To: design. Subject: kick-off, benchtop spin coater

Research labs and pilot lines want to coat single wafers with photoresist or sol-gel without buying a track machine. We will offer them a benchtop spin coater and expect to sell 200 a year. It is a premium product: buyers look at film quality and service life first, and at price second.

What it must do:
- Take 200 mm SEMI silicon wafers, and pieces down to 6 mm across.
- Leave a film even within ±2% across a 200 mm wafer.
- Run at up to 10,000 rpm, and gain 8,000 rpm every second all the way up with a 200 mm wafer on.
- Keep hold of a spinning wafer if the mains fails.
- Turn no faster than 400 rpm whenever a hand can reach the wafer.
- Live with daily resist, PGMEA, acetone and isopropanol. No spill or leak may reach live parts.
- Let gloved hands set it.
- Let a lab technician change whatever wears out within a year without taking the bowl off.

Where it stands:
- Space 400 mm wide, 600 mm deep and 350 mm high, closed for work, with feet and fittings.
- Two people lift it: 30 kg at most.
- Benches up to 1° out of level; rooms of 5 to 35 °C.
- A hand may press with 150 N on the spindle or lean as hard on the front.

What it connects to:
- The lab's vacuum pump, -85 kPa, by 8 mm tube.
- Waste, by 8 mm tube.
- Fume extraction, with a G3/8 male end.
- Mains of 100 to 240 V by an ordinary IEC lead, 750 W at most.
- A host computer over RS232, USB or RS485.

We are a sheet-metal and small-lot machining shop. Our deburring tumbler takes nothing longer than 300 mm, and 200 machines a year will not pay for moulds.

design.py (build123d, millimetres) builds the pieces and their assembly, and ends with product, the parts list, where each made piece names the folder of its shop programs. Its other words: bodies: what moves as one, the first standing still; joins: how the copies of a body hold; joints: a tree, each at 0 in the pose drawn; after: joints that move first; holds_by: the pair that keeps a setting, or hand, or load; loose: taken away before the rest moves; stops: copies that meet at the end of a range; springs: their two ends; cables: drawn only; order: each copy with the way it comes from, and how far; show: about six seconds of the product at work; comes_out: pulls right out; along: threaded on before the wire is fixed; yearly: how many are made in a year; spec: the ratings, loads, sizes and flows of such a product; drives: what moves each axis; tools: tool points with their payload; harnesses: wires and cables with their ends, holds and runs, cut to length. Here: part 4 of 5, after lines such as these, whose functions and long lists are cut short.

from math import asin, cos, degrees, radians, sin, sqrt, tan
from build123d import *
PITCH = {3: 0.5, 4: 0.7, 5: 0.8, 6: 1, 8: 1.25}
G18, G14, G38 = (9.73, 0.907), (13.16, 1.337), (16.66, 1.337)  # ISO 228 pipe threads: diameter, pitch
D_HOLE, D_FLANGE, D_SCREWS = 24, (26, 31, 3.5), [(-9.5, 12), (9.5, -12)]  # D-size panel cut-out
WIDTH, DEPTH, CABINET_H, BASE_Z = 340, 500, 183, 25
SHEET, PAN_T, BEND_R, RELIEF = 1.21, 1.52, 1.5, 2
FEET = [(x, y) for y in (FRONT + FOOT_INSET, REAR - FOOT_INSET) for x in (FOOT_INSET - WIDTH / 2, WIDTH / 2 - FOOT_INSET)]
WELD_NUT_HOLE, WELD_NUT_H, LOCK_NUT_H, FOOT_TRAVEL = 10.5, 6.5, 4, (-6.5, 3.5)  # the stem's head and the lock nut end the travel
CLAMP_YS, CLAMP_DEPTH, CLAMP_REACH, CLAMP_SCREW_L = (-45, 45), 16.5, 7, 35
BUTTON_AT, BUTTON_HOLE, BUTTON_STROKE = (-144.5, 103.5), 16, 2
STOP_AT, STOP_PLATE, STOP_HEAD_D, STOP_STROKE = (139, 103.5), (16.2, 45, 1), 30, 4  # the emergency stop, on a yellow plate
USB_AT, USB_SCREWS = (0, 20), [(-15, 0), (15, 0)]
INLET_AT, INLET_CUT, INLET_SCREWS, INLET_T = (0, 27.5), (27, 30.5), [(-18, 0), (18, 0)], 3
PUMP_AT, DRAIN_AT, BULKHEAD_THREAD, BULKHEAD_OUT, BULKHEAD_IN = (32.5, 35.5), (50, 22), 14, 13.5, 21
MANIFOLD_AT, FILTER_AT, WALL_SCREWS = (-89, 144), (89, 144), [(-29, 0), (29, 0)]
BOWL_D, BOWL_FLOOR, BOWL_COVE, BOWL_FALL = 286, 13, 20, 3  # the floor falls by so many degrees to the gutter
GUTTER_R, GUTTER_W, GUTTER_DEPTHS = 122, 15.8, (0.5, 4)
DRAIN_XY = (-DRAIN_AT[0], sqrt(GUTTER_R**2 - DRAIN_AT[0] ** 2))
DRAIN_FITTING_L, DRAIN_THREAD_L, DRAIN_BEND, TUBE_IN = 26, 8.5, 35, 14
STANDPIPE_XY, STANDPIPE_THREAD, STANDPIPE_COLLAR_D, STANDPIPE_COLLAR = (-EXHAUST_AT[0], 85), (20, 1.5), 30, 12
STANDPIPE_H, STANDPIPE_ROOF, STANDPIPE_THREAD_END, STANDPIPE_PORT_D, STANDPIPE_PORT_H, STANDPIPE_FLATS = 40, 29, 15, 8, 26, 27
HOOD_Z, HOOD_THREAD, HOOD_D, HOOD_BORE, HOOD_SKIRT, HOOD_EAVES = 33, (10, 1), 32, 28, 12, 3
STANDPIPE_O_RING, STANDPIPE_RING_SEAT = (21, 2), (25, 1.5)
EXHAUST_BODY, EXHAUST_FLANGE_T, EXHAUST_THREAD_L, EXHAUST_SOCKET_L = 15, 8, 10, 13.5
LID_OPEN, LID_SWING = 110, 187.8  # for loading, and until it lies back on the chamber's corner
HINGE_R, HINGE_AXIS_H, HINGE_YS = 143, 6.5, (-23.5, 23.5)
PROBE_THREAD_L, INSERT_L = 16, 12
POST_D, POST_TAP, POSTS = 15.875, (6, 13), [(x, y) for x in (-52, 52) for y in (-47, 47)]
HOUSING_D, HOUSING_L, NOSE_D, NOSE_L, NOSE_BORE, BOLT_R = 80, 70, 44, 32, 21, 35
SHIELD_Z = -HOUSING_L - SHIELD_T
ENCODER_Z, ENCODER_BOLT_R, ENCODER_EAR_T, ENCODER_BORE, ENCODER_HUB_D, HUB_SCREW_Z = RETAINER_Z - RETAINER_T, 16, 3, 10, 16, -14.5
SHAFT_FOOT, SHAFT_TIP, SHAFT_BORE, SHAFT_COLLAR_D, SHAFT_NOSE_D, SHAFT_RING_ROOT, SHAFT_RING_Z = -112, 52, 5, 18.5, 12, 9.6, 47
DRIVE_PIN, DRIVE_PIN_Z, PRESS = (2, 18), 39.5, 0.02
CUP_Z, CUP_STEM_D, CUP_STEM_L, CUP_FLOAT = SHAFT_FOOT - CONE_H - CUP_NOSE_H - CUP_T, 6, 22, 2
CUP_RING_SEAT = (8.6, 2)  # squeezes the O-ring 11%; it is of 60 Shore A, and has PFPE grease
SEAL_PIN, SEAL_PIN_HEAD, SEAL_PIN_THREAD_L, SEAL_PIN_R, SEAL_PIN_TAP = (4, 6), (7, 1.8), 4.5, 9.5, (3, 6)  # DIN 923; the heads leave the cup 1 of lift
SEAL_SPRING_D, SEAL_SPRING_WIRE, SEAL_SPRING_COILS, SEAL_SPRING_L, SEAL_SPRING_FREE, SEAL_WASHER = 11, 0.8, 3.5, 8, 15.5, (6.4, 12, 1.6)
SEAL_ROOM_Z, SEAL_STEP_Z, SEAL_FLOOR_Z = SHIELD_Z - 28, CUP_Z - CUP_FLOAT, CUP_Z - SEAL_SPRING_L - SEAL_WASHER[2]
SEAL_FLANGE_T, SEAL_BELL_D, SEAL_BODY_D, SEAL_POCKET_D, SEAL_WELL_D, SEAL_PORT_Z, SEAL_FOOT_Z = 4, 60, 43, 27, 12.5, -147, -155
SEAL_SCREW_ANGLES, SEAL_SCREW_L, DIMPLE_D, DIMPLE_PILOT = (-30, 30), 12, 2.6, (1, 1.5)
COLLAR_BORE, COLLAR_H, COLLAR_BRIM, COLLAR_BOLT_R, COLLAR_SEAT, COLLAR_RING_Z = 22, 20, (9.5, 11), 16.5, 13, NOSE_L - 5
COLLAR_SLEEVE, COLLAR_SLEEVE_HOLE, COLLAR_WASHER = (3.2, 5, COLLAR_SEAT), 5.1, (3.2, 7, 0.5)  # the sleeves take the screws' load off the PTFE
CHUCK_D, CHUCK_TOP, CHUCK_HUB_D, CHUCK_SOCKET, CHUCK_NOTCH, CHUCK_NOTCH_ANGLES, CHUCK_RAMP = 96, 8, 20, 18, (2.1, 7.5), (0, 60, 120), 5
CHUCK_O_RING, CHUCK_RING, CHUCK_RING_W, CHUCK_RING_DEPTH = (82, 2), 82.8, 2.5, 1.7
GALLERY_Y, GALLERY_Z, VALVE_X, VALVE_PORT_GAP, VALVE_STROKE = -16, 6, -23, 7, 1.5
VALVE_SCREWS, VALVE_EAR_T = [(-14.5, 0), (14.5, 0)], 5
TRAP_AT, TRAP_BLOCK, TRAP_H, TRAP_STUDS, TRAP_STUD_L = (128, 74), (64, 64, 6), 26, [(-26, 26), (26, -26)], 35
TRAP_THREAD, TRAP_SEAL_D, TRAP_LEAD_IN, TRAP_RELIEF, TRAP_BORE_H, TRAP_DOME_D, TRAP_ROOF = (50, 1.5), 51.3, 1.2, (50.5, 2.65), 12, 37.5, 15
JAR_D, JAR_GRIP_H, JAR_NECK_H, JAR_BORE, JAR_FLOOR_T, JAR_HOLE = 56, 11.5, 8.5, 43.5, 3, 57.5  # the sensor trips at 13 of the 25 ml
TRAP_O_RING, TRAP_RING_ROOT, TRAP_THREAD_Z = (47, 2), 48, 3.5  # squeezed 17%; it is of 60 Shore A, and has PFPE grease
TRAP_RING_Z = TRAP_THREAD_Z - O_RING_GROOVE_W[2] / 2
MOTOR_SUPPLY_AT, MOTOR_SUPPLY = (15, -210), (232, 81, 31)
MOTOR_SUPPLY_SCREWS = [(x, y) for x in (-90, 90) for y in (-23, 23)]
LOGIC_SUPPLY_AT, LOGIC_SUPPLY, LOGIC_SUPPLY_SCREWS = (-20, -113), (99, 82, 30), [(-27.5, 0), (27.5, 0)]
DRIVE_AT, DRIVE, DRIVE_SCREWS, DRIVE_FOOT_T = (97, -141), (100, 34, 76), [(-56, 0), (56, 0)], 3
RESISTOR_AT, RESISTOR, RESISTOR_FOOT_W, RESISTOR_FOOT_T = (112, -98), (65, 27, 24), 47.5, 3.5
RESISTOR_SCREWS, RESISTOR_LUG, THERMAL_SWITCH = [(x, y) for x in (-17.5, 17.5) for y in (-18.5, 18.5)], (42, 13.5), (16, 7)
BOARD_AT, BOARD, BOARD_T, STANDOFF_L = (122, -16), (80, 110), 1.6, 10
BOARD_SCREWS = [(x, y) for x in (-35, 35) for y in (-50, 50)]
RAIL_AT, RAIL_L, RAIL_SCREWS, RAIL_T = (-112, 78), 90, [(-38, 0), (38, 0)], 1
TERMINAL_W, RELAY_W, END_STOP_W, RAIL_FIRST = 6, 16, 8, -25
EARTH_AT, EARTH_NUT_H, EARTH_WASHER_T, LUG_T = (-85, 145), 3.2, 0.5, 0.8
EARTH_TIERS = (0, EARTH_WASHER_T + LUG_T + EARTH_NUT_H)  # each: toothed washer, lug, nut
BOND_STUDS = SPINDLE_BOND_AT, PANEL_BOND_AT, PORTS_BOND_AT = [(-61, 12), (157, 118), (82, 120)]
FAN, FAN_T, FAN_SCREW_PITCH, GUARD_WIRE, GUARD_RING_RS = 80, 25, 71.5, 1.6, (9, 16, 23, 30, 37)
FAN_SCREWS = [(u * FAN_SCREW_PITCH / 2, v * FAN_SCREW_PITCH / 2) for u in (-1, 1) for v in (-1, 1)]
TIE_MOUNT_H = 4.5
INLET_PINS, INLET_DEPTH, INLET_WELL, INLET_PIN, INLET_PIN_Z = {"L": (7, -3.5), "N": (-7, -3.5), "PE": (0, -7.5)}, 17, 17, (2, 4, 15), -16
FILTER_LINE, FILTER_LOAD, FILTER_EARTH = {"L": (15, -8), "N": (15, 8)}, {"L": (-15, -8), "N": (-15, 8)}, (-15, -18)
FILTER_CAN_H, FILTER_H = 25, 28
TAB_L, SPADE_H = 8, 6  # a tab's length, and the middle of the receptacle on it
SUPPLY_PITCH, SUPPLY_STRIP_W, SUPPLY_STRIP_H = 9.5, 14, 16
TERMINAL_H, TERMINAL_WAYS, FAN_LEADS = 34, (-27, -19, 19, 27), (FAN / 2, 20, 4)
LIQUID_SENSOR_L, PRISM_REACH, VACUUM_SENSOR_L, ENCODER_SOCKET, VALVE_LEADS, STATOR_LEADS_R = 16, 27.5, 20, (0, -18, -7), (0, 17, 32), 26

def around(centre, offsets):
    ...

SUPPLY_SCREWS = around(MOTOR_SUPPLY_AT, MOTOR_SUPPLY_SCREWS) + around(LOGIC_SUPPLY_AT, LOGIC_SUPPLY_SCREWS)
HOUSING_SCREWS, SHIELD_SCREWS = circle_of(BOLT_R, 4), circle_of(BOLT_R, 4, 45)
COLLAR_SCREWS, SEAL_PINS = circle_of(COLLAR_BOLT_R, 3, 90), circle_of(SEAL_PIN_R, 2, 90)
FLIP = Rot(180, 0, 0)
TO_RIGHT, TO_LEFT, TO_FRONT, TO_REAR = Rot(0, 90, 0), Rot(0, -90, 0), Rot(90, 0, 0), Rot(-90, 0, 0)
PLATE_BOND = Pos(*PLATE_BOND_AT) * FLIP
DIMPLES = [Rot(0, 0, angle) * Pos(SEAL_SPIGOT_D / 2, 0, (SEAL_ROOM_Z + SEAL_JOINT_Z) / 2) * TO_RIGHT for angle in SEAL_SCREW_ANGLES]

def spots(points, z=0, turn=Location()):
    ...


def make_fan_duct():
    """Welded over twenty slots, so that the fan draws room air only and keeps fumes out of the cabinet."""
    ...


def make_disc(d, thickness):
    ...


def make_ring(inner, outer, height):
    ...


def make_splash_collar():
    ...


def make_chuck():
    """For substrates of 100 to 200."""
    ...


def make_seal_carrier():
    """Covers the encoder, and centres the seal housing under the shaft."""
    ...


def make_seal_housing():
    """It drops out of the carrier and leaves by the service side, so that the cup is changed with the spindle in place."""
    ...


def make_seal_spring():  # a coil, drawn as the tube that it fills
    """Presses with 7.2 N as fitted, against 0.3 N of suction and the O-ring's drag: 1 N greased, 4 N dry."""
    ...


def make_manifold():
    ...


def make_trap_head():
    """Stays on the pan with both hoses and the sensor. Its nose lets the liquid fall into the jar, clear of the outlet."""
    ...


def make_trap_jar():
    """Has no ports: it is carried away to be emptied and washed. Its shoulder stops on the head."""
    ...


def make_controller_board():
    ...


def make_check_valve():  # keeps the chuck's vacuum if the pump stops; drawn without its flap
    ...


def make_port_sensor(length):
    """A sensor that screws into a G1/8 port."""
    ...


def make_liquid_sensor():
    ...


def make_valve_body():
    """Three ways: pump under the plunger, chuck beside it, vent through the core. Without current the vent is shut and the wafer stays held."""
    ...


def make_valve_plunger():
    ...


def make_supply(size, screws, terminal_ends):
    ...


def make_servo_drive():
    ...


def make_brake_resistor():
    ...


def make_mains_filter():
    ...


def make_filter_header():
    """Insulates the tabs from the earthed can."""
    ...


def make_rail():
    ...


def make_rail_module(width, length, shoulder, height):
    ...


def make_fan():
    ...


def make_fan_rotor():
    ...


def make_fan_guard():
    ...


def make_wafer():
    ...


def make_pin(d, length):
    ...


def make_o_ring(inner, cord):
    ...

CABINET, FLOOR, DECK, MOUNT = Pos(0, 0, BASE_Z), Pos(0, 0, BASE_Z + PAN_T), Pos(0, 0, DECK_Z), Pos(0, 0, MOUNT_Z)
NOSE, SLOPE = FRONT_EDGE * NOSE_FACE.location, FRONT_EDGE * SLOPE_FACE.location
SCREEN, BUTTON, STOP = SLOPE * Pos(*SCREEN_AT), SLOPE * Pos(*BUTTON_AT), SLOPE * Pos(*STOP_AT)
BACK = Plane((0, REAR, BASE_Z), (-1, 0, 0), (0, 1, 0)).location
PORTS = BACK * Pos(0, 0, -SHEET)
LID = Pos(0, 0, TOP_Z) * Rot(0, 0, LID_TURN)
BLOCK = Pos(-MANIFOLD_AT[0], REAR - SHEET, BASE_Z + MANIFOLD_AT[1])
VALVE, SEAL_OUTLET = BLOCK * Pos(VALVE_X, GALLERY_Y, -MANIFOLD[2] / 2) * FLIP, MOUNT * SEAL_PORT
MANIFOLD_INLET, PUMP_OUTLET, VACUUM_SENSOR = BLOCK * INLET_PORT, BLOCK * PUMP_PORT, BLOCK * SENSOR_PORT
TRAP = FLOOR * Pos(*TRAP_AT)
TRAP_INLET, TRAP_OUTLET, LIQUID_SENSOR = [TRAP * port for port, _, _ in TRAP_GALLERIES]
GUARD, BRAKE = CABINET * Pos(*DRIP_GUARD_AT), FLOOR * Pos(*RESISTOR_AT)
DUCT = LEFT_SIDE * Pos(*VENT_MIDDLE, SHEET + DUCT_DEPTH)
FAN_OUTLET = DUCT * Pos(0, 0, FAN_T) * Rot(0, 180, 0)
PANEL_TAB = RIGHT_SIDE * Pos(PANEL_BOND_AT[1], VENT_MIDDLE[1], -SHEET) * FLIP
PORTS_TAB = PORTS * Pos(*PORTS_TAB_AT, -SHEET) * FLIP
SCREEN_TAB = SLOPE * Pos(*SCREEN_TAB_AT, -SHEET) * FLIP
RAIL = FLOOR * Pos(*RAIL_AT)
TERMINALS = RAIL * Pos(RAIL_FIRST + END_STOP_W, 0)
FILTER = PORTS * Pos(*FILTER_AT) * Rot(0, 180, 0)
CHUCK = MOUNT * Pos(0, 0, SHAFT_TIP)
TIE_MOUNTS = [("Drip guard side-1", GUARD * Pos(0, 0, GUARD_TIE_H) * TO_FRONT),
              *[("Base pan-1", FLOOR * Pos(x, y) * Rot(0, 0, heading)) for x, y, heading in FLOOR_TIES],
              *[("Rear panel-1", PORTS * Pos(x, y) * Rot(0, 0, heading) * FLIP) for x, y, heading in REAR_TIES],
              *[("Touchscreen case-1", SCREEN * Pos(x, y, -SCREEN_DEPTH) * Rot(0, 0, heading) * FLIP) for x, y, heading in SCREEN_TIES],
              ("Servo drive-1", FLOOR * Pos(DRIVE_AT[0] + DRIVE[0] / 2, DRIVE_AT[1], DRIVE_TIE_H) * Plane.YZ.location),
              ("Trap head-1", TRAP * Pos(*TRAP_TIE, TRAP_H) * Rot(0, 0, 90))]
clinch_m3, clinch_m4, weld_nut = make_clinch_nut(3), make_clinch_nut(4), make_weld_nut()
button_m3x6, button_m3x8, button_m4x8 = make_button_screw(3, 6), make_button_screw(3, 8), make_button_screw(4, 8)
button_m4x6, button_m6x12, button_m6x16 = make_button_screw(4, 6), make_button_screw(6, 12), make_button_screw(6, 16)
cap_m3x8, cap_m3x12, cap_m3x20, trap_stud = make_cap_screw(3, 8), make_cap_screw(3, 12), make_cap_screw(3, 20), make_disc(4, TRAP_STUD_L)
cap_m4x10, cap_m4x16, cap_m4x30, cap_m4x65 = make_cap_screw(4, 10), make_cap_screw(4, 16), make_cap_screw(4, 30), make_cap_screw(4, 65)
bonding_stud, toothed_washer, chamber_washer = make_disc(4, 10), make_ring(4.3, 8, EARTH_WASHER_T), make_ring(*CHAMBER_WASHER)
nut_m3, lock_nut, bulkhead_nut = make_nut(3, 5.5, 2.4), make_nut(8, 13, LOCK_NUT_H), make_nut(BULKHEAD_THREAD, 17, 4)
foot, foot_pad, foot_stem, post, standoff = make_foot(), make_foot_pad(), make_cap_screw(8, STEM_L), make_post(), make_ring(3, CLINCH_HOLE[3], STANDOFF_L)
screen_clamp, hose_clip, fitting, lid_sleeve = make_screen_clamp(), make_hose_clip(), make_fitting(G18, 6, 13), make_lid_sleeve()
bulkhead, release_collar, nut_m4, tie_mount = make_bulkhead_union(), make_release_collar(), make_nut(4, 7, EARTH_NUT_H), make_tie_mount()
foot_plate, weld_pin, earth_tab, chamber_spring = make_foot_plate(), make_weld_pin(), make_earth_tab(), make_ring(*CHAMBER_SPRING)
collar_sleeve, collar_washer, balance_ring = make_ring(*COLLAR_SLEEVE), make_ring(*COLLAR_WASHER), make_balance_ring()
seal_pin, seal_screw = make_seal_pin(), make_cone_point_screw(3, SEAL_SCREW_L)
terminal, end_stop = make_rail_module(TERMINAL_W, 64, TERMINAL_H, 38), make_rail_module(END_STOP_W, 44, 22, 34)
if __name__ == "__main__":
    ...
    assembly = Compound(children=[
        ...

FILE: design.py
        MOUNT * Pos(0, 0, SEAL_FLOOR_Z - CUP_RING_SEAT[1] / 2) * make_o_ring(CUP_STEM_D, 1.5),  # Cup O-ring-1
        MOUNT * Pos(0, 0, SEAL_FLOOR_Z) * make_ring(*SEAL_WASHER),  # Seal washer-1
        MOUNT * Pos(0, 0, CUP_Z - SEAL_SPRING_L) * make_seal_spring(),  # Seal spring-1
        *[MOUNT * p * seal_pin for p in spots(SEAL_PINS, SEAL_STEP_Z)],  # Seal pin
        MOUNT * make_seal_carrier(),  # Seal carrier-1
        *[MOUNT * p * cap_m4x10 for p in spots(HOUSING_SCREWS, SHIELD_Z - SEAL_FLANGE_T, FLIP)],  # Seal carrier screw
        MOUNT * make_seal_housing(),  # Seal housing-1

        *[MOUNT * p * seal_screw for p in DIMPLES],  # Seal housing screw
        *[TRAP * p * trap_stud for p in spots(TRAP_STUDS, -PAN_T)],  # Trap stud
        TRAP * make_trap_head(),  # Trap head-1
        *[TRAP * p * toothed_washer for p in spots(TRAP_STUDS, TRAP_H)],  # Trap washer
        *[TRAP * p * nut_m4 for p in spots(TRAP_STUDS, TRAP_H + EARTH_WASHER_T)],  # Trap nut
        TRAP * make_trap_jar(),  # Trap jar-1
        TRAP * Pos(0, 0, TRAP_RING_Z) * make_o_ring(*TRAP_O_RING),  # Trap O-ring-1
        LIQUID_SENSOR * make_liquid_sensor(),  # Liquid sensor-1
        MOUNT * Pos(0, 0, NOSE_L) * make_splash_collar(),  # Splash collar-1
        MOUNT * Pos(0, 0, COLLAR_RING_Z) * make_o_ring(41, 2),  # Collar O-ring-1
        *[MOUNT * p * collar_sleeve for p in spots(COLLAR_SCREWS, NOSE_L)],  # Collar sleeve
        *[MOUNT * p * collar_washer for p in spots(COLLAR_SCREWS, NOSE_L + COLLAR_SEAT)],  # Collar washer
        *[MOUNT * p * cap_m3x20 for p in spots(COLLAR_SCREWS, NOSE_L + COLLAR_SEAT + COLLAR_WASHER[2])],  # Collar screw
        MOUNT * Pos(-DRIVE_PIN[1] / 2, 0, DRIVE_PIN_Z) * TO_RIGHT * make_pin(*DRIVE_PIN),  # Drive pin-1
        MOUNT * Pos(0, 0, SHAFT_RING_Z) * make_o_ring(9.5, 1.5),  # Shaft O-ring-1
        CHUCK * make_chuck(),  # Chuck-1
        CHUCK * Pos(0, 0, CHUCK_TOP - CHUCK_RING_DEPTH / 2) * make_o_ring(*CHUCK_O_RING),  # Chuck O-ring-1
        CHUCK * Pos(0, 0, CHUCK_TOP) * make_wafer(),  # Wafer-1

        BLOCK * make_manifold(),  # Manifold-1
        *[BACK * p * button_m3x8 for p in spots(around(MANIFOLD_AT, WALL_SCREWS))],  # Manifold screw
        *[p * fitting for p in (SEAL_OUTLET, MANIFOLD_INLET, TRAP_INLET, TRAP_OUTLET)],  # Vacuum fitting
        PUMP_OUTLET * make_check_valve(),  # Check valve-1
        VACUUM_SENSOR * make_port_sensor(VACUUM_SENSOR_L),  # Vacuum sensor-1
        VALVE * make_valve_body(),  # Valve body-1
        VALVE * make_valve_plunger(),  # Valve plunger-1
        *[VALVE * p * cap_m3x12 for p in spots(VALVE_SCREWS, VALVE_EAR_T)],  # Valve screw

        FILTER * make_mains_filter(),  # Mains filter-1
        FILTER * Pos(0, 0, FILTER_H) * make_filter_header(),  # Filter header-1
        *[BACK * p * button_m3x6 for p in spots(around(FILTER_AT, WALL_SCREWS))],  # Filter screw
        *[PORTS * p * nut_m3 for p in spots(around(FILTER_AT, WALL_SCREWS), -1, FLIP)],  # Filter nut
        FLOOR * Pos(*MOTOR_SUPPLY_AT) * make_supply(MOTOR_SUPPLY, MOTOR_SUPPLY_SCREWS, (-1, 1)),  # Motor supply-1
        FLOOR * Pos(*LOGIC_SUPPLY_AT) * make_supply(LOGIC_SUPPLY, LOGIC_SUPPLY_SCREWS, (-1,)),  # Logic supply-1
        *[CABINET * p * button_m3x6 for p in spots(SUPPLY_SCREWS, 0, FLIP)],  # Supply screw
        FLOOR * Pos(*DRIVE_AT) * make_servo_drive(),  # Servo drive-1
        *[FLOOR * p * button_m4x8 for p in spots(around(DRIVE_AT, DRIVE_SCREWS), DRIVE_FOOT_T)],  # Drive screw
        BRAKE * make_brake_resistor(),  # Brake resistor-1
        *[BRAKE * p * clinch_m4 for p in spots(RESISTOR_SCREWS, -PAN_T, FLIP)],  # Resistor nut
        *[BRAKE * p * button_m4x8 for p in spots(RESISTOR_SCREWS, RESISTOR_FOOT_T)],  # Resistor screw
        *[CABINET * p * standoff for p in spots(around(BOARD_AT, BOARD_SCREWS))],  # Board standoff
        CABINET * Pos(*BOARD_AT, STANDOFF_L) * make_controller_board(),  # Controller board-1
        *[CABINET * p * button_m3x6 for p in spots(around(BOARD_AT, BOARD_SCREWS), STANDOFF_L + BOARD_T)],  # Board screw
        RAIL * make_rail(),  # Terminal rail-1
        *[RAIL * p * button_m4x6 for p in spots(RAIL_SCREWS, RAIL_T)],  # Rail screw
        TERMINALS * terminal,  # Earth terminal-1
        *[TERMINALS * Pos(i * TERMINAL_W, 0) * terminal for i in (1, 2)],  # Mains terminal
        TERMINALS * Pos(3 * TERMINAL_W, 0) * make_rail_module(RELAY_W, 76, TERMINAL_H, 62),  # Motor relay-1
        *[TERMINALS * Pos(x, 0) * end_stop for x in (-END_STOP_W, 3 * TERMINAL_W + RELAY_W)],  # Rail end stop
        CABINET * Pos(*EARTH_AT) * make_disc(4, 16),  # Earth stud-1
        *[FLOOR * Pos(*EARTH_AT, z) * toothed_washer for z in EARTH_TIERS],  # Earth washer
        *[FLOOR * Pos(*EARTH_AT, z + EARTH_WASHER_T + LUG_T) * nut_m4 for z in EARTH_TIERS],  # Earth nut
        *[CABINET * p * bonding_stud for p in spots(BOND_STUDS)],  # Bonding stud
        *[FLOOR * p * toothed_washer for p in spots(BOND_STUDS)],  # Bonding washer
        *[FLOOR * p * nut_m4 for p in spots(BOND_STUDS, EARTH_WASHER_T + LUG_T)],  # Bonding nut
        MOUNT * PLATE_BOND * toothed_washer,  # Spindle earth washer-1
        MOUNT * PLATE_BOND * Pos(0, 0, EARTH_WASHER_T + LUG_T) * button_m4x8,  # Spindle earth screw-1
        PANEL_TAB * earth_tab,  # Panel earth tab-1
        PORTS_TAB * earth_tab,  # Plate earth tab-1
        SCREEN_TAB * earth_tab,  # Screen earth tab-1
        *[p * tie_mount for _, p in TIE_MOUNTS],  # Tie mount
        DUCT * make_fan_duct(),  # Fan duct-1
        *[DUCT * p * clinch_m4 for p in spots(FAN_SCREWS, -SHEET, FLIP)],  # Fan nut
        FAN_OUTLET * make_fan(),  # Fan frame-1
        FAN_OUTLET * make_fan_rotor(),  # Fan rotor-1
        DUCT * Pos(0, 0, FAN_T) * make_fan_guard(),  # Finger guard-1
        *[DUCT * p * cap_m4x30 for p in spots(FAN_SCREWS, FAN_T + GUARD_WIRE)],  # Fan screw
    ])


# ---- The product
UP, DOWN, RIGHT, LEFT, REARWARD, FORWARD = [0, 0, 1], [0, 0, -1], [1, 0, 0], [-1, 0, 0], [0, 1, 0], [0, -1, 0]
GREY, PTFE, BLACK, STAINLESS, ANODISED = "#77756f paint", "#f6f6f2 plastic", "#1e1e20 plastic", "stainless steel", "aluminium"
A4 = {"material": "stainless steel 316", "finish": STAINLESS}


def point(place, x=0, y=0, z=0):
    return [round(v, 3) for v in (place * Pos(x, y, z)).position]


def way(place, x=0, y=0, z=1):
    return [round(v, 6) for v in (place * Pos(x, y, z)).position - place.position]


def copies(name, last, first=1):
    return [f"{name}-{i}" for i in range(first, last + 1)]


def made(material, finish, *names, **more):
    return {name: {"folder": name.lower().replace(" ", "_"), "material": material, "finish": finish, **more} for name in names}


def standard(size, *names, **more):
    return {name: {"bought": size, **more} for name in names}


def unit(what, material, finish, grams, **more):
    return {"bought": what, "material": material, "finish": finish, "grams": grams, **more}


def threads(d, pitch, start, end, points=((0, 0),), male=False):
    return [{"male": male, "d": d, "pitch": pitch, "from": [x, y, start], "to": [x, y, end]} for x, y in points]


def unit_end(copy, by, place, at=(0, 0, 0), out=(0, 0, 1), **more):
    """Where a harness ends on a unit, in that unit's axes."""
    return {"on": copy, "by": by, "at": point(place, *at), "out": way(place, *out), "row": way(place, *((0, 1, 0) if out[0] else (1, 0, 0))), **more}


def tags(copy, by, place, pins, z, out=(0, 0, 1)):
    """Single terminals side by side."""
    middle = [sum(values) / len(pins) for values in zip(*pins.values())]
    return {"on": copy, "by": by, "at": point(place, *middle, z), "out": way(place, *out), "pins": {name: point(place, *xy, z) for name, xy in pins.items()}}


def supply_strip(copy, at, size, side, **ways):
    pins = {name: (side * (size[0] - SUPPLY_STRIP_W) / 2, n * SUPPLY_PITCH) for name, n in ways.items()}
    return {**tags(copy, "fork", FLOOR * Pos(*at), pins, SUPPLY_STRIP_H, (side, 0, 0)), "row": UP}


def rail_terminal(net, **ways):
    i = ("PE", "N", "L").index(net)
    return tags(RAIL_TERMINALS[i], "ferrule", TERMINALS, {name: ((i + 0.5) * TERMINAL_W, TERMINAL_WAYS[n]) for name, n in ways.items()}, TERMINAL_H)


def relay_terminal(**pins):
    return tags("Motor relay-1", "ferrule", TERMINALS * Pos(3 * TERMINAL_W + RELAY_W / 2, 0), pins, TERMINAL_H)


def header(number):
    return {"board": "Controller board-1", "ref": f"J{number}"}


def mounts_on(copy):
    return [f"Tie mount-{i}" for i, (face, _) in enumerate(TIE_MOUNTS, 1) if face == copy]


def tie(number, bundle):
    _, place = TIE_MOUNTS[number - 1]
    return {"tie": f"Tie mount-{number}", "at": point(place, z=TIE_MOUNT_H + bundle / 2), "along": way(place, 1, 0, 0)}


def post_tie(number, side, height, bundle):
    reach = (POST_D + bundle) / 2
    return {"tie": f"Post-{number}", "at": point(FLOOR * Pos(*POSTS[number - 1]), reach * side[0], reach * side[1], height), "along": UP}


def leads(start, finish, size, *cores):
    """Wires from pins of the one end to the other end's pins in turn: net, pin, colour, amps."""
    return [[net, f"{start}.{pin}", f"{finish}.{i}", f"{size} {colour}", amps] for i, (net, pin, colour, amps) in enumerate(cores, 1)]


def cable(kind, d, start, finish, *cores):
    """Pin to like pin: net, colour, amps."""
    return {"kind": kind, "d": d, "from": start, "to": finish, "cores": [[net, str(i), str(i), colour, amps] for i, (net, colour, amps) in enumerate(cores, 1)]}


def put(names, direction=None, travel=30, **more):
    step = {"put": [names] if isinstance(names, str) else names, **more}
    return {**step, "from": direction, "travel": travel} if direction else step


def group(name, *steps):
    return {"group": name, "steps": list(steps)}


HINGE = "adjustable friction torque hinge 43 x 36.5, acetal, 0.8 N m"
TOUCHSCREEN = "8 inch resistive touchscreen panel 24 V 7 W, in an aluminium case with earth tab"
SWITCH = "latching push-button switch 16 mm, 250 V 3 A, with stainless steel button, without lamp"
EMERGENCY_STOP = "emergency stop button 16 mm, IP65, turned to release, with a direct-opening contact for 24 V DC 3 A, and yellow plate"
MOTOR = "frameless brushless servo motor 60 x 30, 48 V 400 W, 12000 rpm, 0.32 N m"
ENCODER = "hollow-shaft kit encoder, bore 10, 1000 lines, 5 V"
SHAFT_SEAL = "dry-running shaft lip seal 14 x 24 x 5, carbon-filled PTFE in a stainless case"
SOLENOID_VALVE = "3/2 solenoid vacuum valve 24 V 4 W, normally open, spring return, with EPDM seats and base gasket"
UNION = "push-in bulkhead union for tube 8, all of stainless steel, EPDM seals"
RS232_SOCKET = "D-size panel socket, D-sub 9"
MAINS_INLET = "IEC C14 mains inlet 250 V 10 A with fuse T8A"
MAINS_FILTER = "mains filter 250 V 10 A"
FAN_UNIT = "fan 80 x 25 with brushless motor, 24 V 2 W"
STATOR_PARTS, ROTOR_PARTS = ["Motor stator-1", "Motor winding-1"], ["Motor rotor-1", "Rotor magnet-1", "Rotor sleeve-1"]
PAN_CLINCH_PARTS = [*copies("Pan nut", 6), *copies("Resistor nut", 4), *copies("Board standoff", 4), "Earth stud-1", *copies("Bonding stud", 3), *copies("Trap stud", 2)]
CORNER_SEALS = ["Left corner seal-1", "Right corner seal-1"]
RAIL_TERMINALS = ["Earth terminal-1", *copies("Mains terminal", 2)]
OFF_SLOPE, UNDER_SLOPE = way(SLOPE), way(SLOPE, z=-1)
TO_BOND_STUD, TO_PLATE_BOND = [[0, 0, 80], [-20, 0, 0], [0, 75, 0], [0, 0, 130]], [[0, 0, -15], [-30, 10, 0], [0, 0, 50]]  # through a window of the motor plate
FOOT_TURNS = [travel * 360 / PITCH[8] for travel in FOOT_TRAVEL]
WAFER_CENTRE, WAFER_LIFT, WAFER_AWAY = point(CHUCK, z=CHUCK_TOP), 130, 330  # out of the bowl, and out of the lid's swing

product = {
    "name": "Benchtop spin coater",
    "yearly": 200,
    "pieces": {
        **made("steel DC01", GREY, "Base pan", "Drip guard", "Drip guard side", "Foot plate", "Left wall", "Right panel", "Front panel", "Rear panel", "Fan duct"),
        **made("steel DC01", "#85837e paint", "Connector plate"),
        **made("cast epoxy", "#77756f plastic", "Left corner seal", "Right corner seal"),
        **made("foam", "black rubber", "Deck seal"),  # self-adhesive closed-cell EPDM
        **made("aluminium 6061-T6", "polished aluminium", "Foot"),
        **made("rubber EPDM", "black rubber", "Foot pad"),
        **made("PTFE", PTFE, "Chamber", threads=threads(*STANDPIPE_THREAD, STANDPIPE_RING_SEAT[1], BOWL_FLOOR, [STANDPIPE_XY])
               + threads(*G14, 0, BOWL_FLOOR - GUTTER_DEPTHS[1], [DRAIN_XY])),
        **made("PTFE", PTFE, "Exhaust standpipe", threads=threads(*STANDPIPE_THREAD, 2 * STANDPIPE_THREAD[1], STANDPIPE_THREAD_END, male=True)
               + threads(*HOOD_THREAD, HOOD_Z + 2 * HOOD_THREAD[1], STANDPIPE_H, male=True)),
        **made("PTFE", PTFE, "Standpipe hood", threads=threads(*HOOD_THREAD, 0, STANDPIPE_H - HOOD_Z)),
        **made("PTFE", PTFE, "Splash collar", "Magnet cap", "Lid sleeve", "Knob sleeve"),
        **made("rubber EPDM", "grey rubber", "Backing pad", "Knob washer"),
        **made("PP ESD", BLACK, "Exhaust port", threads=threads(*G38, 0, -EXHAUST_THREAD_L) + threads(3, 0.5, -SHEET, -SHEET - EXHAUST_FLANGE_T, D_SCREWS)),
        **made("quartz glass", "#dcdcda matt", "Lid"),  # frosted
        **made("stainless steel 316", "polished stainless steel", "Knob"),
        **made("stainless steel 316", STAINLESS, "Backing strip"),
        **made("aluminium 6061-T6", ANODISED, "Post", "Motor plate", "Spindle housing", "End shield", "Bearing retainer", "Seal carrier", "Seal housing", "Chuck"),
        **made("aluminium 6061-T6", ANODISED, "Small chuck", "Coupon chuck", "Fragment chuck"),  # supplied loose; only the fitted chuck has a copy
        **made("stainless steel 304", STAINLESS, "Centring gauge"),  # supplied loose
        **made("aluminium 6061-T6", ANODISED, "Manifold"),
        **made("aluminium 6061-T6", ANODISED, "Trap head", threads=threads(*TRAP_THREAD, TRAP_THREAD_Z, JAR_NECK_H)),
        **made("PP ESD", BLACK, "Trap jar", threads=threads(*TRAP_THREAD, TRAP_THREAD_Z, JAR_NECK_H, male=True)),
        **made("stainless steel 420", STAINLESS, "Spindle shaft", "Seal cone"),
        **made("brass C360", "brass", "Balance ring"),
        **made("graphite", "#2a2a2c matt", "Seal cup"),
        **made("stainless steel 304", STAINLESS, "Seal spring"),
        **made("FR4", "green", "Controller board"),

        # The screws of the lid, the chamber, the spindle, its stand and the mains filter are set with a thread locker that can be undone
        **standard("CLINCH M3", "Rim nut", "Rear flange nut", "Plate nut"),
        **standard("CLINCH M4", "Deck nut", "Pan nut", "Fan nut", "Resistor nut"),
        **standard("STANDOFF M3x10", "Board standoff"),
        **standard("STUD M4x10", "Bonding stud"),
        **standard("STUD M4x16", "Earth stud"),
        **standard("STUD M4x35", "Trap stud"),
        **standard("ISO7380 M3x6", "Side screw", "USB screw", "Plate screw", "Filter screw", "Supply screw", "Board screw", finish="blackened steel"),
        **standard("ISO7380 M3x8", "Port screw", "Manifold screw", finish="blackened steel"),
        **standard("ISO7380 M4x6", "Rail screw", "Drip guard screw"),
        **standard("ISO7380 M4x8", "Drive screw", "Resistor screw", "Deck screw", "Spindle earth screw"),
        **standard("ISO7380 M4x20", "Knob screw", **A4),
        **standard("ISO7380 M6x12", "Post foot screw"),
        **standard("ISO7380 M6x16", "Post head screw"),
        **standard("ISO10642 M3x8", "Inlet screw", finish="blackened steel"),
        **standard("ISO10642 M3x14", "Hinge screw", "Lid screw", material="stainless steel 316", finish="blackened steel"),
        **standard("ISO4762 M3x8", "Retainer screw", "Encoder screw"),
        **standard("ISO4762 M3x12", "Valve screw"),
        **standard("ISO4762 M3x20", "Collar screw", **A4),
        **standard("ISO4762 M4x10", "Seal carrier screw"),
        **standard("ISO4762 M4x16", "Shield screw"),
        **standard("ISO4762 M4x30", "Fan screw"),
        **standard("ISO4762 M4x65", "Chamber screw", **A4),
        **standard("ISO4762 M5x14", "Housing screw"),
        **standard("ISO4026 M3x3", "Hub set screw"),
        **standard("ISO4032 M3", "Filter nut"),
        **standard("ISO4032 M4", "Earth nut", "Bonding nut", "Trap nut"),
        **standard("ISO4035 M8", "Foot lock nut", **A4),
        **standard("ISO4762 M8x35", "Foot stem", **A4),
        **standard("ISO7089 M3", "Collar washer", **A4),
        **standard("ISO7089 M6", "Seal washer", **A4),
        **standard("BEARING 6002", "Upper bearing inner ring", "Upper bearing outer ring"),
        **standard("BEARING 6001", "Lower bearing inner ring", "Lower bearing outer ring"),
        # EPDM bears the esters and ketones of resists and their rinses; the two rings that are buried under the bowl are FFKM
        **standard("ORING 6x1.5", "Cup O-ring", material="rubber EPDM"),
        **standard("ORING 9.5x1.5", "Shaft O-ring", material="rubber EPDM"),
        **standard("ORING 21x2", "Standpipe O-ring", material="rubber FFKM"),
        **standard("ORING 47x2", "Trap O-ring", material="rubber EPDM"),
        **standard("ORING 41x2", "Collar O-ring", material="rubber FFKM"),
        **standard("ORING 82x2", "Chuck O-ring", material="rubber EPDM"),
        **standard("GLAND M12", "Motor gland"),

        "Weld nut": unit("weld nut DIN 929 M8", "mild steel S235", GREY, 6, threads=threads(8, 1.25, -1.2, WELD_NUT_H)),
        **{name: unit("toothed lock washer DIN 6798 M4", "spring steel", "zinc steel", 0.2) for name in ("Earth washer", "Bonding washer", "Spindle earth washer", "Trap washer")},
        "Chamber washer": unit("small washer ISO 7092 M4", "stainless steel 316", STAINLESS, 0.15),
        "Chamber spring": unit("crest-to-crest wave spring 8 x 5, 4.7 free, 30 N at 3", "stainless spring steel 301", STAINLESS, 0.2),  # drawn as the ring that it fills
        "Collar sleeve": unit("spacer sleeve 3.2 x 5 x 13", "stainless steel 316", STAINLESS, 1.2),
        "Drive pin": unit("hardened dowel pin ISO 8734 2 m6 x 18, C1, 460 to 560 HV", "stainless steel 420", STAINLESS, 0.4),
        "Seal pin": unit("slotted shoulder screw DIN 923 M3 x 6", "stainless steel 303", STAINLESS, 1.3, threads=threads(3, 0.5, 0, -SEAL_PIN_THREAD_L, male=True)),
        "Seal housing screw": unit("cone-point set screw ISO 4027 M3 x 12", "stainless steel 316", STAINLESS, 0.5, threads=threads(3, 0.5, 0.2, SEAL_SCREW_L - 0.8, male=True)),
        "Power switch washer": unit("toothed panel washer 16.2 x 21 x 0.5", "spring steel", "zinc steel", 0.5),  # earths the switch's body on the masked panel
        "Panel pin": unit("weld pin ISO 13918 UT 4 x 8", "mild steel S235", GREY, 1),
        **{name: unit("weld tab 6.3 x 0.8", "steel DC01", "steel", 1) for name in ("Panel earth tab", "Plate earth tab", "Screen earth tab")},
        "Shaft circlip": unit("circlip DIN 471 12 x 1", "spring steel", "blackened steel", 0.5, flexible=True),
        "Hinge insert": unit("threaded insert M3 in M6 x 12", "stainless steel 303", STAINLESS, 2, threads=threads(3, 0.5, 0, INSERT_L) + threads(6, 1, 0, INSERT_L, male=True)),
        "Hinge fixed leaf": unit(HINGE, "acetal (POM)", BLACK, 10),
        "Hinge moving leaf": unit(HINGE, "acetal (POM)", BLACK, 6),
        "Lid magnet": unit("ring magnet 20 x 6 x 5", "magnet NdFeB", "nickel", 11),
        "Lid switch": unit("reed switch probe 6 x 65, M8, 24 V, two contacts that close at 4.5 mT and open at 3, with socket", "PP", BLACK, 8,
                           threads=threads(8, 1.25, 0, -PROBE_THREAD_L, male=True)),
        "Touchscreen case": unit(TOUCHSCREEN, "aluminium 6063-T6", "#302f2d matt", 850),
        "Touchscreen display": unit(TOUCHSCREEN, "glass", "#58b4dc plastic", 180),
        "Screen clamp": unit("panel clamp M4 for the touchscreen", "PA6-GF30", BLACK, 3, threads=threads(4, 0.7, -4, 4, [(CLAMP_REACH, 0)])),
        "Screen clamp screw": unit("knurled thumb screw DIN 653 M4 x 35", "stainless steel 303", STAINLESS, 8, threads=threads(4, 0.7, 0, -CLAMP_SCREW_L, male=True)),
        "Power switch": unit(SWITCH, "stainless steel 304", "chrome", 14, threads=threads(BUTTON_HOLE, 1, 0, -14, male=True)),
        "Power button": unit(SWITCH, "stainless steel 304", STAINLESS, 5),
        "Power switch nut": unit("panel nut M16 x 1", "brass C360", "nickel", 3, threads=threads(BUTTON_HOLE, 1, 0, 3)),
        "Emergency stop": unit(EMERGENCY_STOP, "PA6-GF30", BLACK, 12, threads=threads(BUTTON_HOLE, 1, 0, -14, male=True)),
        "Emergency stop head": unit(EMERGENCY_STOP, "PA6", "#c4201c plastic", 8),
        "Emergency stop plate": unit(EMERGENCY_STOP, "PA6", "#f0c414 plastic", 2),
        "Emergency stop nut": unit("panel nut M16 x 1", "brass C360", "nickel", 3, threads=threads(BUTTON_HOLE, 1, 0, 3)),
        "Front USB socket": unit("USB-A panel socket with lead, PA6 body", "PA6-GF30", "#8c8c88 plastic", 15, threads=threads(3, 0.5, -SHEET, -SHEET - 7, USB_SCREWS)),
        "RS232 socket": unit(RS232_SOCKET, "PA6-GF30", BLACK, 15, threads=threads(3, 0.5, -SHEET, -SHEET - 4, D_SCREWS)),
        "RS232 shell": unit(RS232_SOCKET, "steel DC01", "zinc steel", 1),
        "Rear USB socket": unit("D-size panel socket, USB-B", "PA6-GF30", BLACK, 15, threads=threads(3, 0.5, -SHEET, -SHEET - 4, D_SCREWS)),
        "RS485 socket": unit("D-size panel socket, 3 poles 3.81", "PA6-GF30", BLACK, 15, threads=threads(3, 0.5, -SHEET, -SHEET - 4, D_SCREWS)),
        "Mains inlet": unit(MAINS_INLET, "PA6 V0", BLACK, 15),
        "Inlet pin": unit(MAINS_INLET, "brass C260", "nickel", 1),
        "Bulkhead union": unit(UNION, "stainless steel 316", "chrome", 28, threads=threads(BULKHEAD_THREAD, 1, 0, -17, male=True)),
        "Release collar": unit(UNION, "stainless steel 316", STAINLESS, 3),
        "Bulkhead nut": unit("panel nut M14 x 1", "stainless steel 316", STAINLESS, 3, threads=threads(BULKHEAD_THREAD, 1, 0, 4)),
        "Drain fitting": unit("PFA tube fitting G1/4 for tube 8, with FFKM face seal", "PFA", PTFE, 9, threads=threads(*G14, 0, -DRAIN_THREAD_L, male=True)),
        "Drain tube": unit("PFA hose 8 x 6", "PFA", "#e8ecec plastic", 10, flexible=True),
        "Exhaust hose": unit("convoluted PTFE hose, bore 16", "PTFE", PTFE, 35, flexible=True),
        "Hose clip": unit("spring band hose clip DIN 3021 19 x 12", "spring steel", "zinc steel", 5),
        "Vacuum fitting": unit("push-in fitting G1/8 for tube 6, with EPDM seals", "stainless steel 316", STAINLESS, 12, threads=threads(*G18, 0, -6, male=True)),
        "Check valve": unit("push-in check valve for vacuum, G1/8 to tube 8, with EPDM seals", "stainless steel 316", STAINLESS, 24, threads=threads(*G18, 0, -6, male=True)),
        "Vacuum sensor": unit("vacuum sensor G1/8, 0 to -100 kPa, 5 V, with seal and leads", "stainless steel 316", STAINLESS, 22, threads=threads(*G18, 0, -6, male=True)),
        "Liquid sensor": unit("optical liquid sensor G1/8, long tip, 5 V, with seal and leads", "stainless steel 316", STAINLESS, 20, threads=threads(*G18, 0, -6, male=True)),
        "Valve body": unit(SOLENOID_VALVE, "PPS-GF40", BLACK, 70),
        "Valve plunger": unit(SOLENOID_VALVE, "stainless steel 430", STAINLESS, 10),
        "Motor stator": unit(MOTOR, "electrical steel M270-35A", "steel", 275),
        "Motor winding": unit(MOTOR, "copper winding", "copper", 155),
        "Motor rotor": unit(MOTOR, "steel C45", "steel", 83),
        "Rotor magnet": unit(MOTOR, "magnet NdFeB", "nickel", 70),  # a ring with six poles
        "Rotor sleeve": unit(MOTOR, "stainless steel 304", STAINLESS, 8),
        "Encoder head": unit(ENCODER, "PBT-GF30", BLACK, 10),
        "Encoder hub": unit(ENCODER, "aluminium 6061-T6", ANODISED, 5, threads=[{"male": False, "d": 3, "pitch": 0.5, "from": [ENCODER_HUB_D / 2, 0, HUB_SCREW_Z], "to": [5, 0, HUB_SCREW_Z]}]),
        "Wave spring": unit("wave spring for a 32 bore, 3 free, 50 N at 2", "stainless spring steel 301", STAINLESS, 0.5, flexible=True),
        "Lip seal": unit(SHAFT_SEAL, "PTFE", BLACK, 1.5),
        "Lip seal case": unit(SHAFT_SEAL, "stainless steel 316", STAINLESS, 2),
        "Wafer": unit("silicon wafer 200", "crystal silicon", "#565c70 paint", 53, prop=True),
        "Mains filter": unit(MAINS_FILTER, "steel DC01", "zinc steel", 104),
        "Filter header": unit(MAINS_FILTER, "PA6 V0", BLACK, 6),
        "Motor supply": unit("enclosed power supply 100-250 V AC to 48 V 500 W", "aluminium 5052-H32", ANODISED, 900, threads=threads(3, 0.5, 0, 6, MOTOR_SUPPLY_SCREWS)),
        "Logic supply": unit("enclosed power supply 100-250 V AC to 24 V 50 W", "aluminium 5052-H32", ANODISED, 230, threads=threads(3, 0.5, 0, 6, LOGIC_SUPPLY_SCREWS)),
        "Servo drive": unit("servo drive 48 V 10 A, 30 A peak, with brake chopper, 24 V logic input, low-speed contact and quick stop",
                            "aluminium 6063-T6", "#26282c paint", 330),
        "Brake resistor": unit("aluminium-housed resistor 3.3 ohm 100 W, with thermal cut-out at 100 C", "aluminium 6063-T6", "brass", 120),
        "Terminal rail": unit("DIN rail 35 x 7.5 x 90", "galvanised steel DX51D", "zinc steel", 30),
        "Earth terminal": unit("earth terminal, four wires, 2.5 mm2, bonded to the rail by its foot", "PA6 V0", "#6c9c38 plastic", 15),
        "Mains terminal": unit("rail terminal, four wires, 2.5 mm2", "PA6 V0", "grey plastic", 11),
        "Motor relay": unit("sealed relay 250 V 16 A, coil 24 V, in a rail socket", "PA6 V0", "#3c64a8 plastic", 55),
        "Rail end stop": unit("rail end clamp", "PA6 V0", "grey plastic", 6),
        "Tie mount": unit("self-adhesive cable tie mount 19 x 19", "PA6", "white plastic", 1),
        "Fan frame": unit(FAN_UNIT, "PBT-GF30 V0", BLACK, 55),
        "Fan rotor": unit(FAN_UNIT, "PBT-GF30 V0", BLACK, 25),
        "Finger guard": unit("wire finger guard 80", "mild steel S235", "chrome", 15),
    },
    "bodies": {
        "frame": ["Base pan-1"],
        "spindle": ["Spindle shaft-1", *ROTOR_PARTS, "Upper bearing inner ring-1", "Lower bearing inner ring-1", "Shaft circlip-1", "Encoder hub-1",
                    "Hub set screw-1", "Seal cone-1", "Drive pin-1", "Shaft O-ring-1", *copies("Balance ring", 2)],
        "chuck": ["Chuck-1", "Chuck O-ring-1"],
        "wafer": ["Wafer-1"],
        "lid": ["Lid-1", *copies("Hinge moving leaf", 2), *copies("Lid screw", 4), *copies("Backing pad", 2), "Backing strip-1", "Knob-1", "Knob washer-1",
                "Lid magnet-1", "Magnet cap-1", "Knob screw-1", *copies("Lid sleeve", 4), "Knob sleeve-1"],
        "seal cup": ["Seal cup-1"],
        "plunger": ["Valve plunger-1"],
        "jar": ["Trap jar-1", "Trap O-ring-1"],
        "button": ["Power button-1"],
        "stop head": ["Emergency stop head-1"],
        "fan rotor": ["Fan rotor-1"],
        **{f"foot {i}": [f"Foot-{i}", f"Foot pad-{i}", f"Foot stem-{i}"] for i in range(1, 5)},
        **{f"lock nut {i}": [f"Foot lock nut-{i}"] for i in range(1, 5)},
    },
    "joins": [
        # Spot welds through the lapped flanges and plates; the weld nuts are projection welded, the pins stud welded
        *[[a, b, "weld"] for a, b in (("Left wall-1", "Base pan-1"), ("Rear panel-1", "Base pan-1"), ("Front panel-1", "Base pan-1"),
                                      ("Rear panel-1", "Left wall-1"), ("Front panel-1", "Left wall-1"), ("Drip guard-1", "Drip guard side-1"),
                                      ("Fan duct-1", "Left wall-1"), ("Panel earth tab-1", "Right panel-1"), ("Plate earth tab-1", "Connector plate-1"),
                                      ("Screen earth tab-1", "Front panel-1"))],
        *[[f"Foot plate-{i}", other, "weld"] for i in range(1, 5) for other in ("Base pan-1", f"Weld nut-{i}")],
        *[[pin, "Right panel-1", "weld"] for pin in copies("Panel pin", 2)],
        *[[c, "Base pan-1", "press"] for c in [*copies("Rim nut", 5), *PAN_CLINCH_PARTS]],
        *[[nut, "Rear panel-1", "press"] for nut in copies("Rear flange nut", 3)],
        *[[nut, "Left wall-1", "press"] for nut in copies("Deck nut", 2)],
        *[[nut, "Connector plate-1", "press"] for nut in copies("Plate nut", 6)],
        *[[nut, "Fan duct-1", "press"] for nut in copies("Fan nut", 4)],
        *[[f"{name}-{i}", f"Foot-{i}", "glue"] for name in ("Foot pad", "Foot stem") for i in range(1, 5)],  # contact glue on the pad, permanent thread locker on the stem
        *[[seal, "Front panel-1", "glue"] for seal in [*CORNER_SEALS, "Deck seal-1"]],
        ["Touchscreen display-1", "Touchscreen case-1", "glue"],  # taped, potted, varnished and bonded by their makers
        ["Filter header-1", "Mains filter-1", "glue"],
        ["Motor winding-1", "Motor stator-1", "glue"],
        *[["Rotor magnet-1", part, "glue"] for part in ("Motor rotor-1", "Rotor sleeve-1")],
        ["RS232 shell-1", "RS232 socket-1", "press"],  # comes clinched to the socket
        *[[pin, "Mains inlet-1", "press"] for pin in copies("Inlet pin", 3)],  # come moulded in
        *[[f"Release collar-{i}", f"Bulkhead union-{i}", "press"] for i in (1, 2)],  # captive, and pushed in to free the tube
        ["Motor stator-1", "Spindle housing-1", "glue"],  # retaining compound, as frameless motors are fitted
        *[[c, "Spindle shaft-1", "glue"] for c in ["Motor rotor-1", *copies("Balance ring", 2)]],
        ["Shaft circlip-1", "Spindle shaft-1", "snap"],
        *[[c, "Spindle shaft-1", "press"] for c in ("Upper bearing inner ring-1", "Lower bearing inner ring-1", "Seal cone-1", "Drive pin-1")],
        ["Lip seal-1", "Lip seal case-1", "crimp"],
        ["Lip seal case-1", "Spindle housing-1", "press"],
        ["Chuck O-ring-1", "Chuck-1", "press"],  # held by its own stretch on the groove's inner wall
        *[[f"Tie mount-{i}", face, "glue"] for i, (face, _) in enumerate(TIE_MOUNTS, 1)],
        *[["Drain tube-1", end, "press"] for end in ("Drain fitting-1", "Bulkhead union-2")],  # gripped by the fittings' collets
        *[[clip, "Exhaust hose-1", "clamp"] for clip in copies("Hose clip", 2)],
        *[[c, "Terminal rail-1", "snap"] for c in [*RAIL_TERMINALS, "Motor relay-1", *copies("Rail end stop", 2)]],
    ],

    "joints": [
        {"name": "spindle", "type": "hinge", "on": "frame", "moves": "spindle", "at": point(MOUNT), "axis": UP},
        {"name": "lid", "type": "hinge", "on": "frame", "moves": "lid", "at": point(LID, HINGE_R, 0, HINGE_AXIS_H), "axis": way(LID, 0, 1, 0),
         "range": [0, LID_SWING], "holds_by": ["Hinge fixed leaf-1", "Hinge moving leaf-1"]},  # 1.6 N m of friction; the weight asks 0.35 when open for loading, 1.2 at most
        {"name": "chuck", "type": "slide", "on": "spindle", "moves": "chuck", "at": point(CHUCK), "axis": UP, "range": [0, CHUCK_SOCKET + 2], "comes_out": True,
         "after": {"lid": LID_OPEN}, "holds_by": ["Shaft O-ring-1", "Chuck-1"]},
        {"name": "wafer", "type": "slide", "on": "chuck", "moves": "wafer", "at": WAFER_CENTRE, "axis": UP, "range": [0, WAFER_AWAY], "loose": True, "after": {"lid": LID_OPEN}},
        {"name": "seal float", "type": "slide", "on": "frame", "moves": "seal cup", "at": point(MOUNT, z=CUP_Z), "axis": DOWN, "range": [0, CUP_FLOAT]},
        {"name": "vacuum valve", "type": "slide", "on": "frame", "moves": "plunger", "at": point(VALVE, z=16), "axis": UP, "range": [0, VALVE_STROKE]},
        {"name": "trap jar", "type": "screw", "on": "frame", "moves": "jar", "at": point(TRAP), "axis": UP, "pitch": TRAP_THREAD[1],
         "range": [-360 * JAR_NECK_H / TRAP_THREAD[1], 0], "comes_out": True, "holds_by": ["Trap O-ring-1", "Trap head-1"]},
        {"name": "power button", "type": "slide", "on": "frame", "moves": "button", "at": point(BUTTON), "axis": UNDER_SLOPE, "range": [0, BUTTON_STROKE],
         "holds_by": ["Power switch-1", "Power button-1"]},
        {"name": "emergency stop", "type": "slide", "on": "frame", "moves": "stop head", "at": point(STOP), "axis": UNDER_SLOPE, "range": [0, STOP_STROKE],
         "holds_by": ["Emergency stop-1", "Emergency stop head-1"]},
        {"name": "fan", "type": "hinge", "on": "frame", "moves": "fan rotor", "at": point(DUCT, z=FAN_T / 2), "axis": RIGHT},
        *[{"name": f"foot {i}", "type": "screw", "on": "frame", "moves": f"foot {i}", "at": [x, y, BASE_Z], "axis": UP, "pitch": PITCH[8], "range": FOOT_TURNS,
           "after": {f"lock nut {i}": -FOOT_TURNS[1]}, "holds_by": [f"Foot lock nut-{i}", "Base pan-1"]} for i, (x, y) in enumerate(FEET, 1)],
        *[{"name": f"lock nut {i}", "type": "screw", "on": f"foot {i}", "moves": f"lock nut {i}", "at": [x, y, BASE_Z], "axis": UP, "pitch": PITCH[8],
           "range": [-FOOT_TURNS[1], 0]} for i, (x, y) in enumerate(FEET, 1)],
    ],
    "stops": [
        {"joint": "lid", "at": 0, "between": ["Lid-1", "Chamber-1"]},
        {"joint": "lid", "at": LID_SWING, "between": ["Lid-1", "Chamber-1"]},
        {"joint": "chuck", "at": 0, "between": ["Chuck-1", "Spindle shaft-1"]},
        {"joint": "wafer", "at": 0, "between": ["Wafer-1", "Chuck-1"]},
        {"joint": "seal float", "at": 0, "between": ["Seal cup-1", "Seal cone-1"]},
        {"joint": "seal float", "at": CUP_FLOAT, "between": ["Seal cup-1", "Seal housing-1"]},
        {"joint": "trap jar", "at": 0, "between": ["Trap jar-1", "Trap head-1"]},
    ],
    "springs": [{"copy": "Seal spring-1", "from": ["frame", point(MOUNT, z=CUP_Z - SEAL_SPRING_L)], "to": ["seal cup", point(MOUNT, z=CUP_Z)]}],
    "drives": [
        # 10000 rpm/s takes 0.44 N m with a wafer of 200, which the motor supply feeds up to 9200 rpm; with one of 150, up to full speed
        {"joint": "spindle", "by": ["Motor stator-1", "Motor rotor-1"], "rated": 0.32, "peak": 0.95, "speed": 72000, "brake": False},
        {"joint": "vacuum valve", "by": ["Valve body-1", "Valve plunger-1"], "rated": 8, "peak": 12, "speed": 100, "brake": False},
        {"joint": "fan", "by": ["Fan frame-1", "Fan rotor-1"], "rated": 0.003, "peak": 0.006, "speed": 18000, "brake": False},
    ],
    "tools": [{"on": "Chuck-1", "at": WAFER_CENTRE, "payload_kg": 0.1}],  # a glass disc of 200 x 1.3, an estimate
    # Supplies and loads:
    #   mains 100 to 250 V, 650 W: inlet with fuse T8A, filter, rail terminals L, N and PE; 1.5 mm2 to there, then 1 mm2; earth on its own stud
    #   bonding: the service panel, the connector plate and the spindle each have a lead to a stud in the welded cabinet, and the screen's case has one to the front panel
    #   24 V 2.1 A: logic supply, whose mains the power switch cuts; feeds the controller through the emergency stop's contact, and by it the touchscreen 0.3 A, valve 0.17 A, fan 0.08 A and relay
    #   48 V 10.4 A: motor supply, whose mains the motor relay cuts; feeds the servo drive, and by it the motor's three phases (7 A)
    #   braking: a stop from 12000 rpm at 10000 rpm/s returns 550 W at first, 830 W with the heaviest disc; the resistor takes 880 W at the chopper's 54 V,
    #     and its cut-out lies in series with the motor relay's coil
    #   guard: the drive's enable and the relay's coil get their 24 V only through the lid switch's first contact or the drive's low-speed contact (under 350 rpm);
    #     without enable the drive makes a quick stop, and the valve and the check valve keep the wafer held
    #   emergency stop: when its 24 V returns, the controller starts no run by itself
    #   power off, mains lost or emergency stop pressed: enable and relay drop with the 24 V. The drive's logic (3 W) has a second feed, through a diode, from a fused, isolated converter
    #     on the controller (18 to 75 V in, 24 V 6 W out) that hangs on the 48 V bus. The braking motor holds the bus at 54 V, so the stop still takes 1.2 s;
    #     the controller watches the converter's output, and starts no run without it
    #   5 V: the controller feeds the vacuum and liquid sensors, the servo drive the encoder
    #   controller inputs: both lid contacts (300 rpm at most while open; no start if they differ), low-speed contact, vacuum and liquid sensors (either stops the spindle)
    #   data: controller to touchscreen, servo drive and the three rear sockets; front USB socket to touchscreen
    "harnesses": [
        {"name": "Inlet", "after": "Earth washer-1",
         "ends": {"inlet": tags("Mains inlet-1", "spade 4.8", PORTS * Pos(*INLET_AT), INLET_PINS, -INLET_DEPTH - SPADE_H, DOWN),
                  "filter": tags("Filter header-1", "spade 6.3", FILTER, FILTER_LINE, FILTER_H + SPADE_H),
                  "stud": unit_end("Earth stud-1", "ring M4", FLOOR, (*EARTH_AT, EARTH_WASHER_T), FORWARD, row=UP)},
         "holds": {"t1": tie(1, 6.4), "t9": tie(9, 6)},
         "runs": [["inlet", 94, [-5, 98, 56], "t1", 144, [-75, 98, 64], [-82, 145, 70], "t9", 105, [-76, 125, 140], "filter"], ["t1", 94, [-76, 96, 48], "stud"]],
         "wires": [["L in", "inlet.L", "filter.L", "1.5 mm2 brown", 6.5], ["N in", "inlet.N", "filter.N", "1.5 mm2 blue", 6.5],
                   ["PE", "inlet.PE", "stud.1", "1.5 mm2 green-yellow"]]},
        {"name": "Filtered mains", "after": "Earth nut-1",
         "ends": {"filter": tags("Filter header-1", "spade 6.3", FILTER, FILTER_LOAD, FILTER_H + SPADE_H),
                  "can": unit_end("Mains filter-1", "spade 6.3", FILTER, (*FILTER_EARTH, FILTER_CAN_H + SPADE_H)),
                  "L": rail_terminal("L", feed=2), "N": rail_terminal("N", feed=2), "PE": rail_terminal("PE", feed=2)},
         "holds": {"fork": {"at": [-120, 97, 105], "along": DOWN}},
         "runs": [{"via": ["filter", 85, "fork"], "cover": "ties"}, ["can", 72, "fork"], ["fork", 42, "L"], ["fork", 41, "N"], ["fork", 42, "PE"]],
         "wires": [["L", "filter.L", "L.feed", "1.5 mm2 brown", 6.5], ["N", "filter.N", "N.feed", "1.5 mm2 blue", 6.5],
                   ["PE", "PE.feed", "can.1", "1.5 mm2 green-yellow"]]},
        {"name": "Earth link", "after": "Earth washer-2",
         "ends": {"stud": unit_end("Earth stud-1", "ring M4", FLOOR, (*EARTH_AT, EARTH_TIERS[1] + EARTH_WASHER_T), LEFT, row=UP),
                  "PE": rail_terminal("PE", bond=3)},
         "runs": [["stud", 85, [-120, 128, 70], "PE"]],
         "wires": [["PE", "stud.1", "PE.bond", "1.5 mm2 green-yellow"]]},
        {"name": "Relay link", "after": "Earth nut-2",
         "ends": {"L": rail_terminal("L", relay=1), "relay": relay_terminal(common=(4, -22))},
         "runs": [["L", 28, "relay"]],
         "wires": [["L", "L.relay", "relay.common", "1 mm2 brown", 5.8]]},
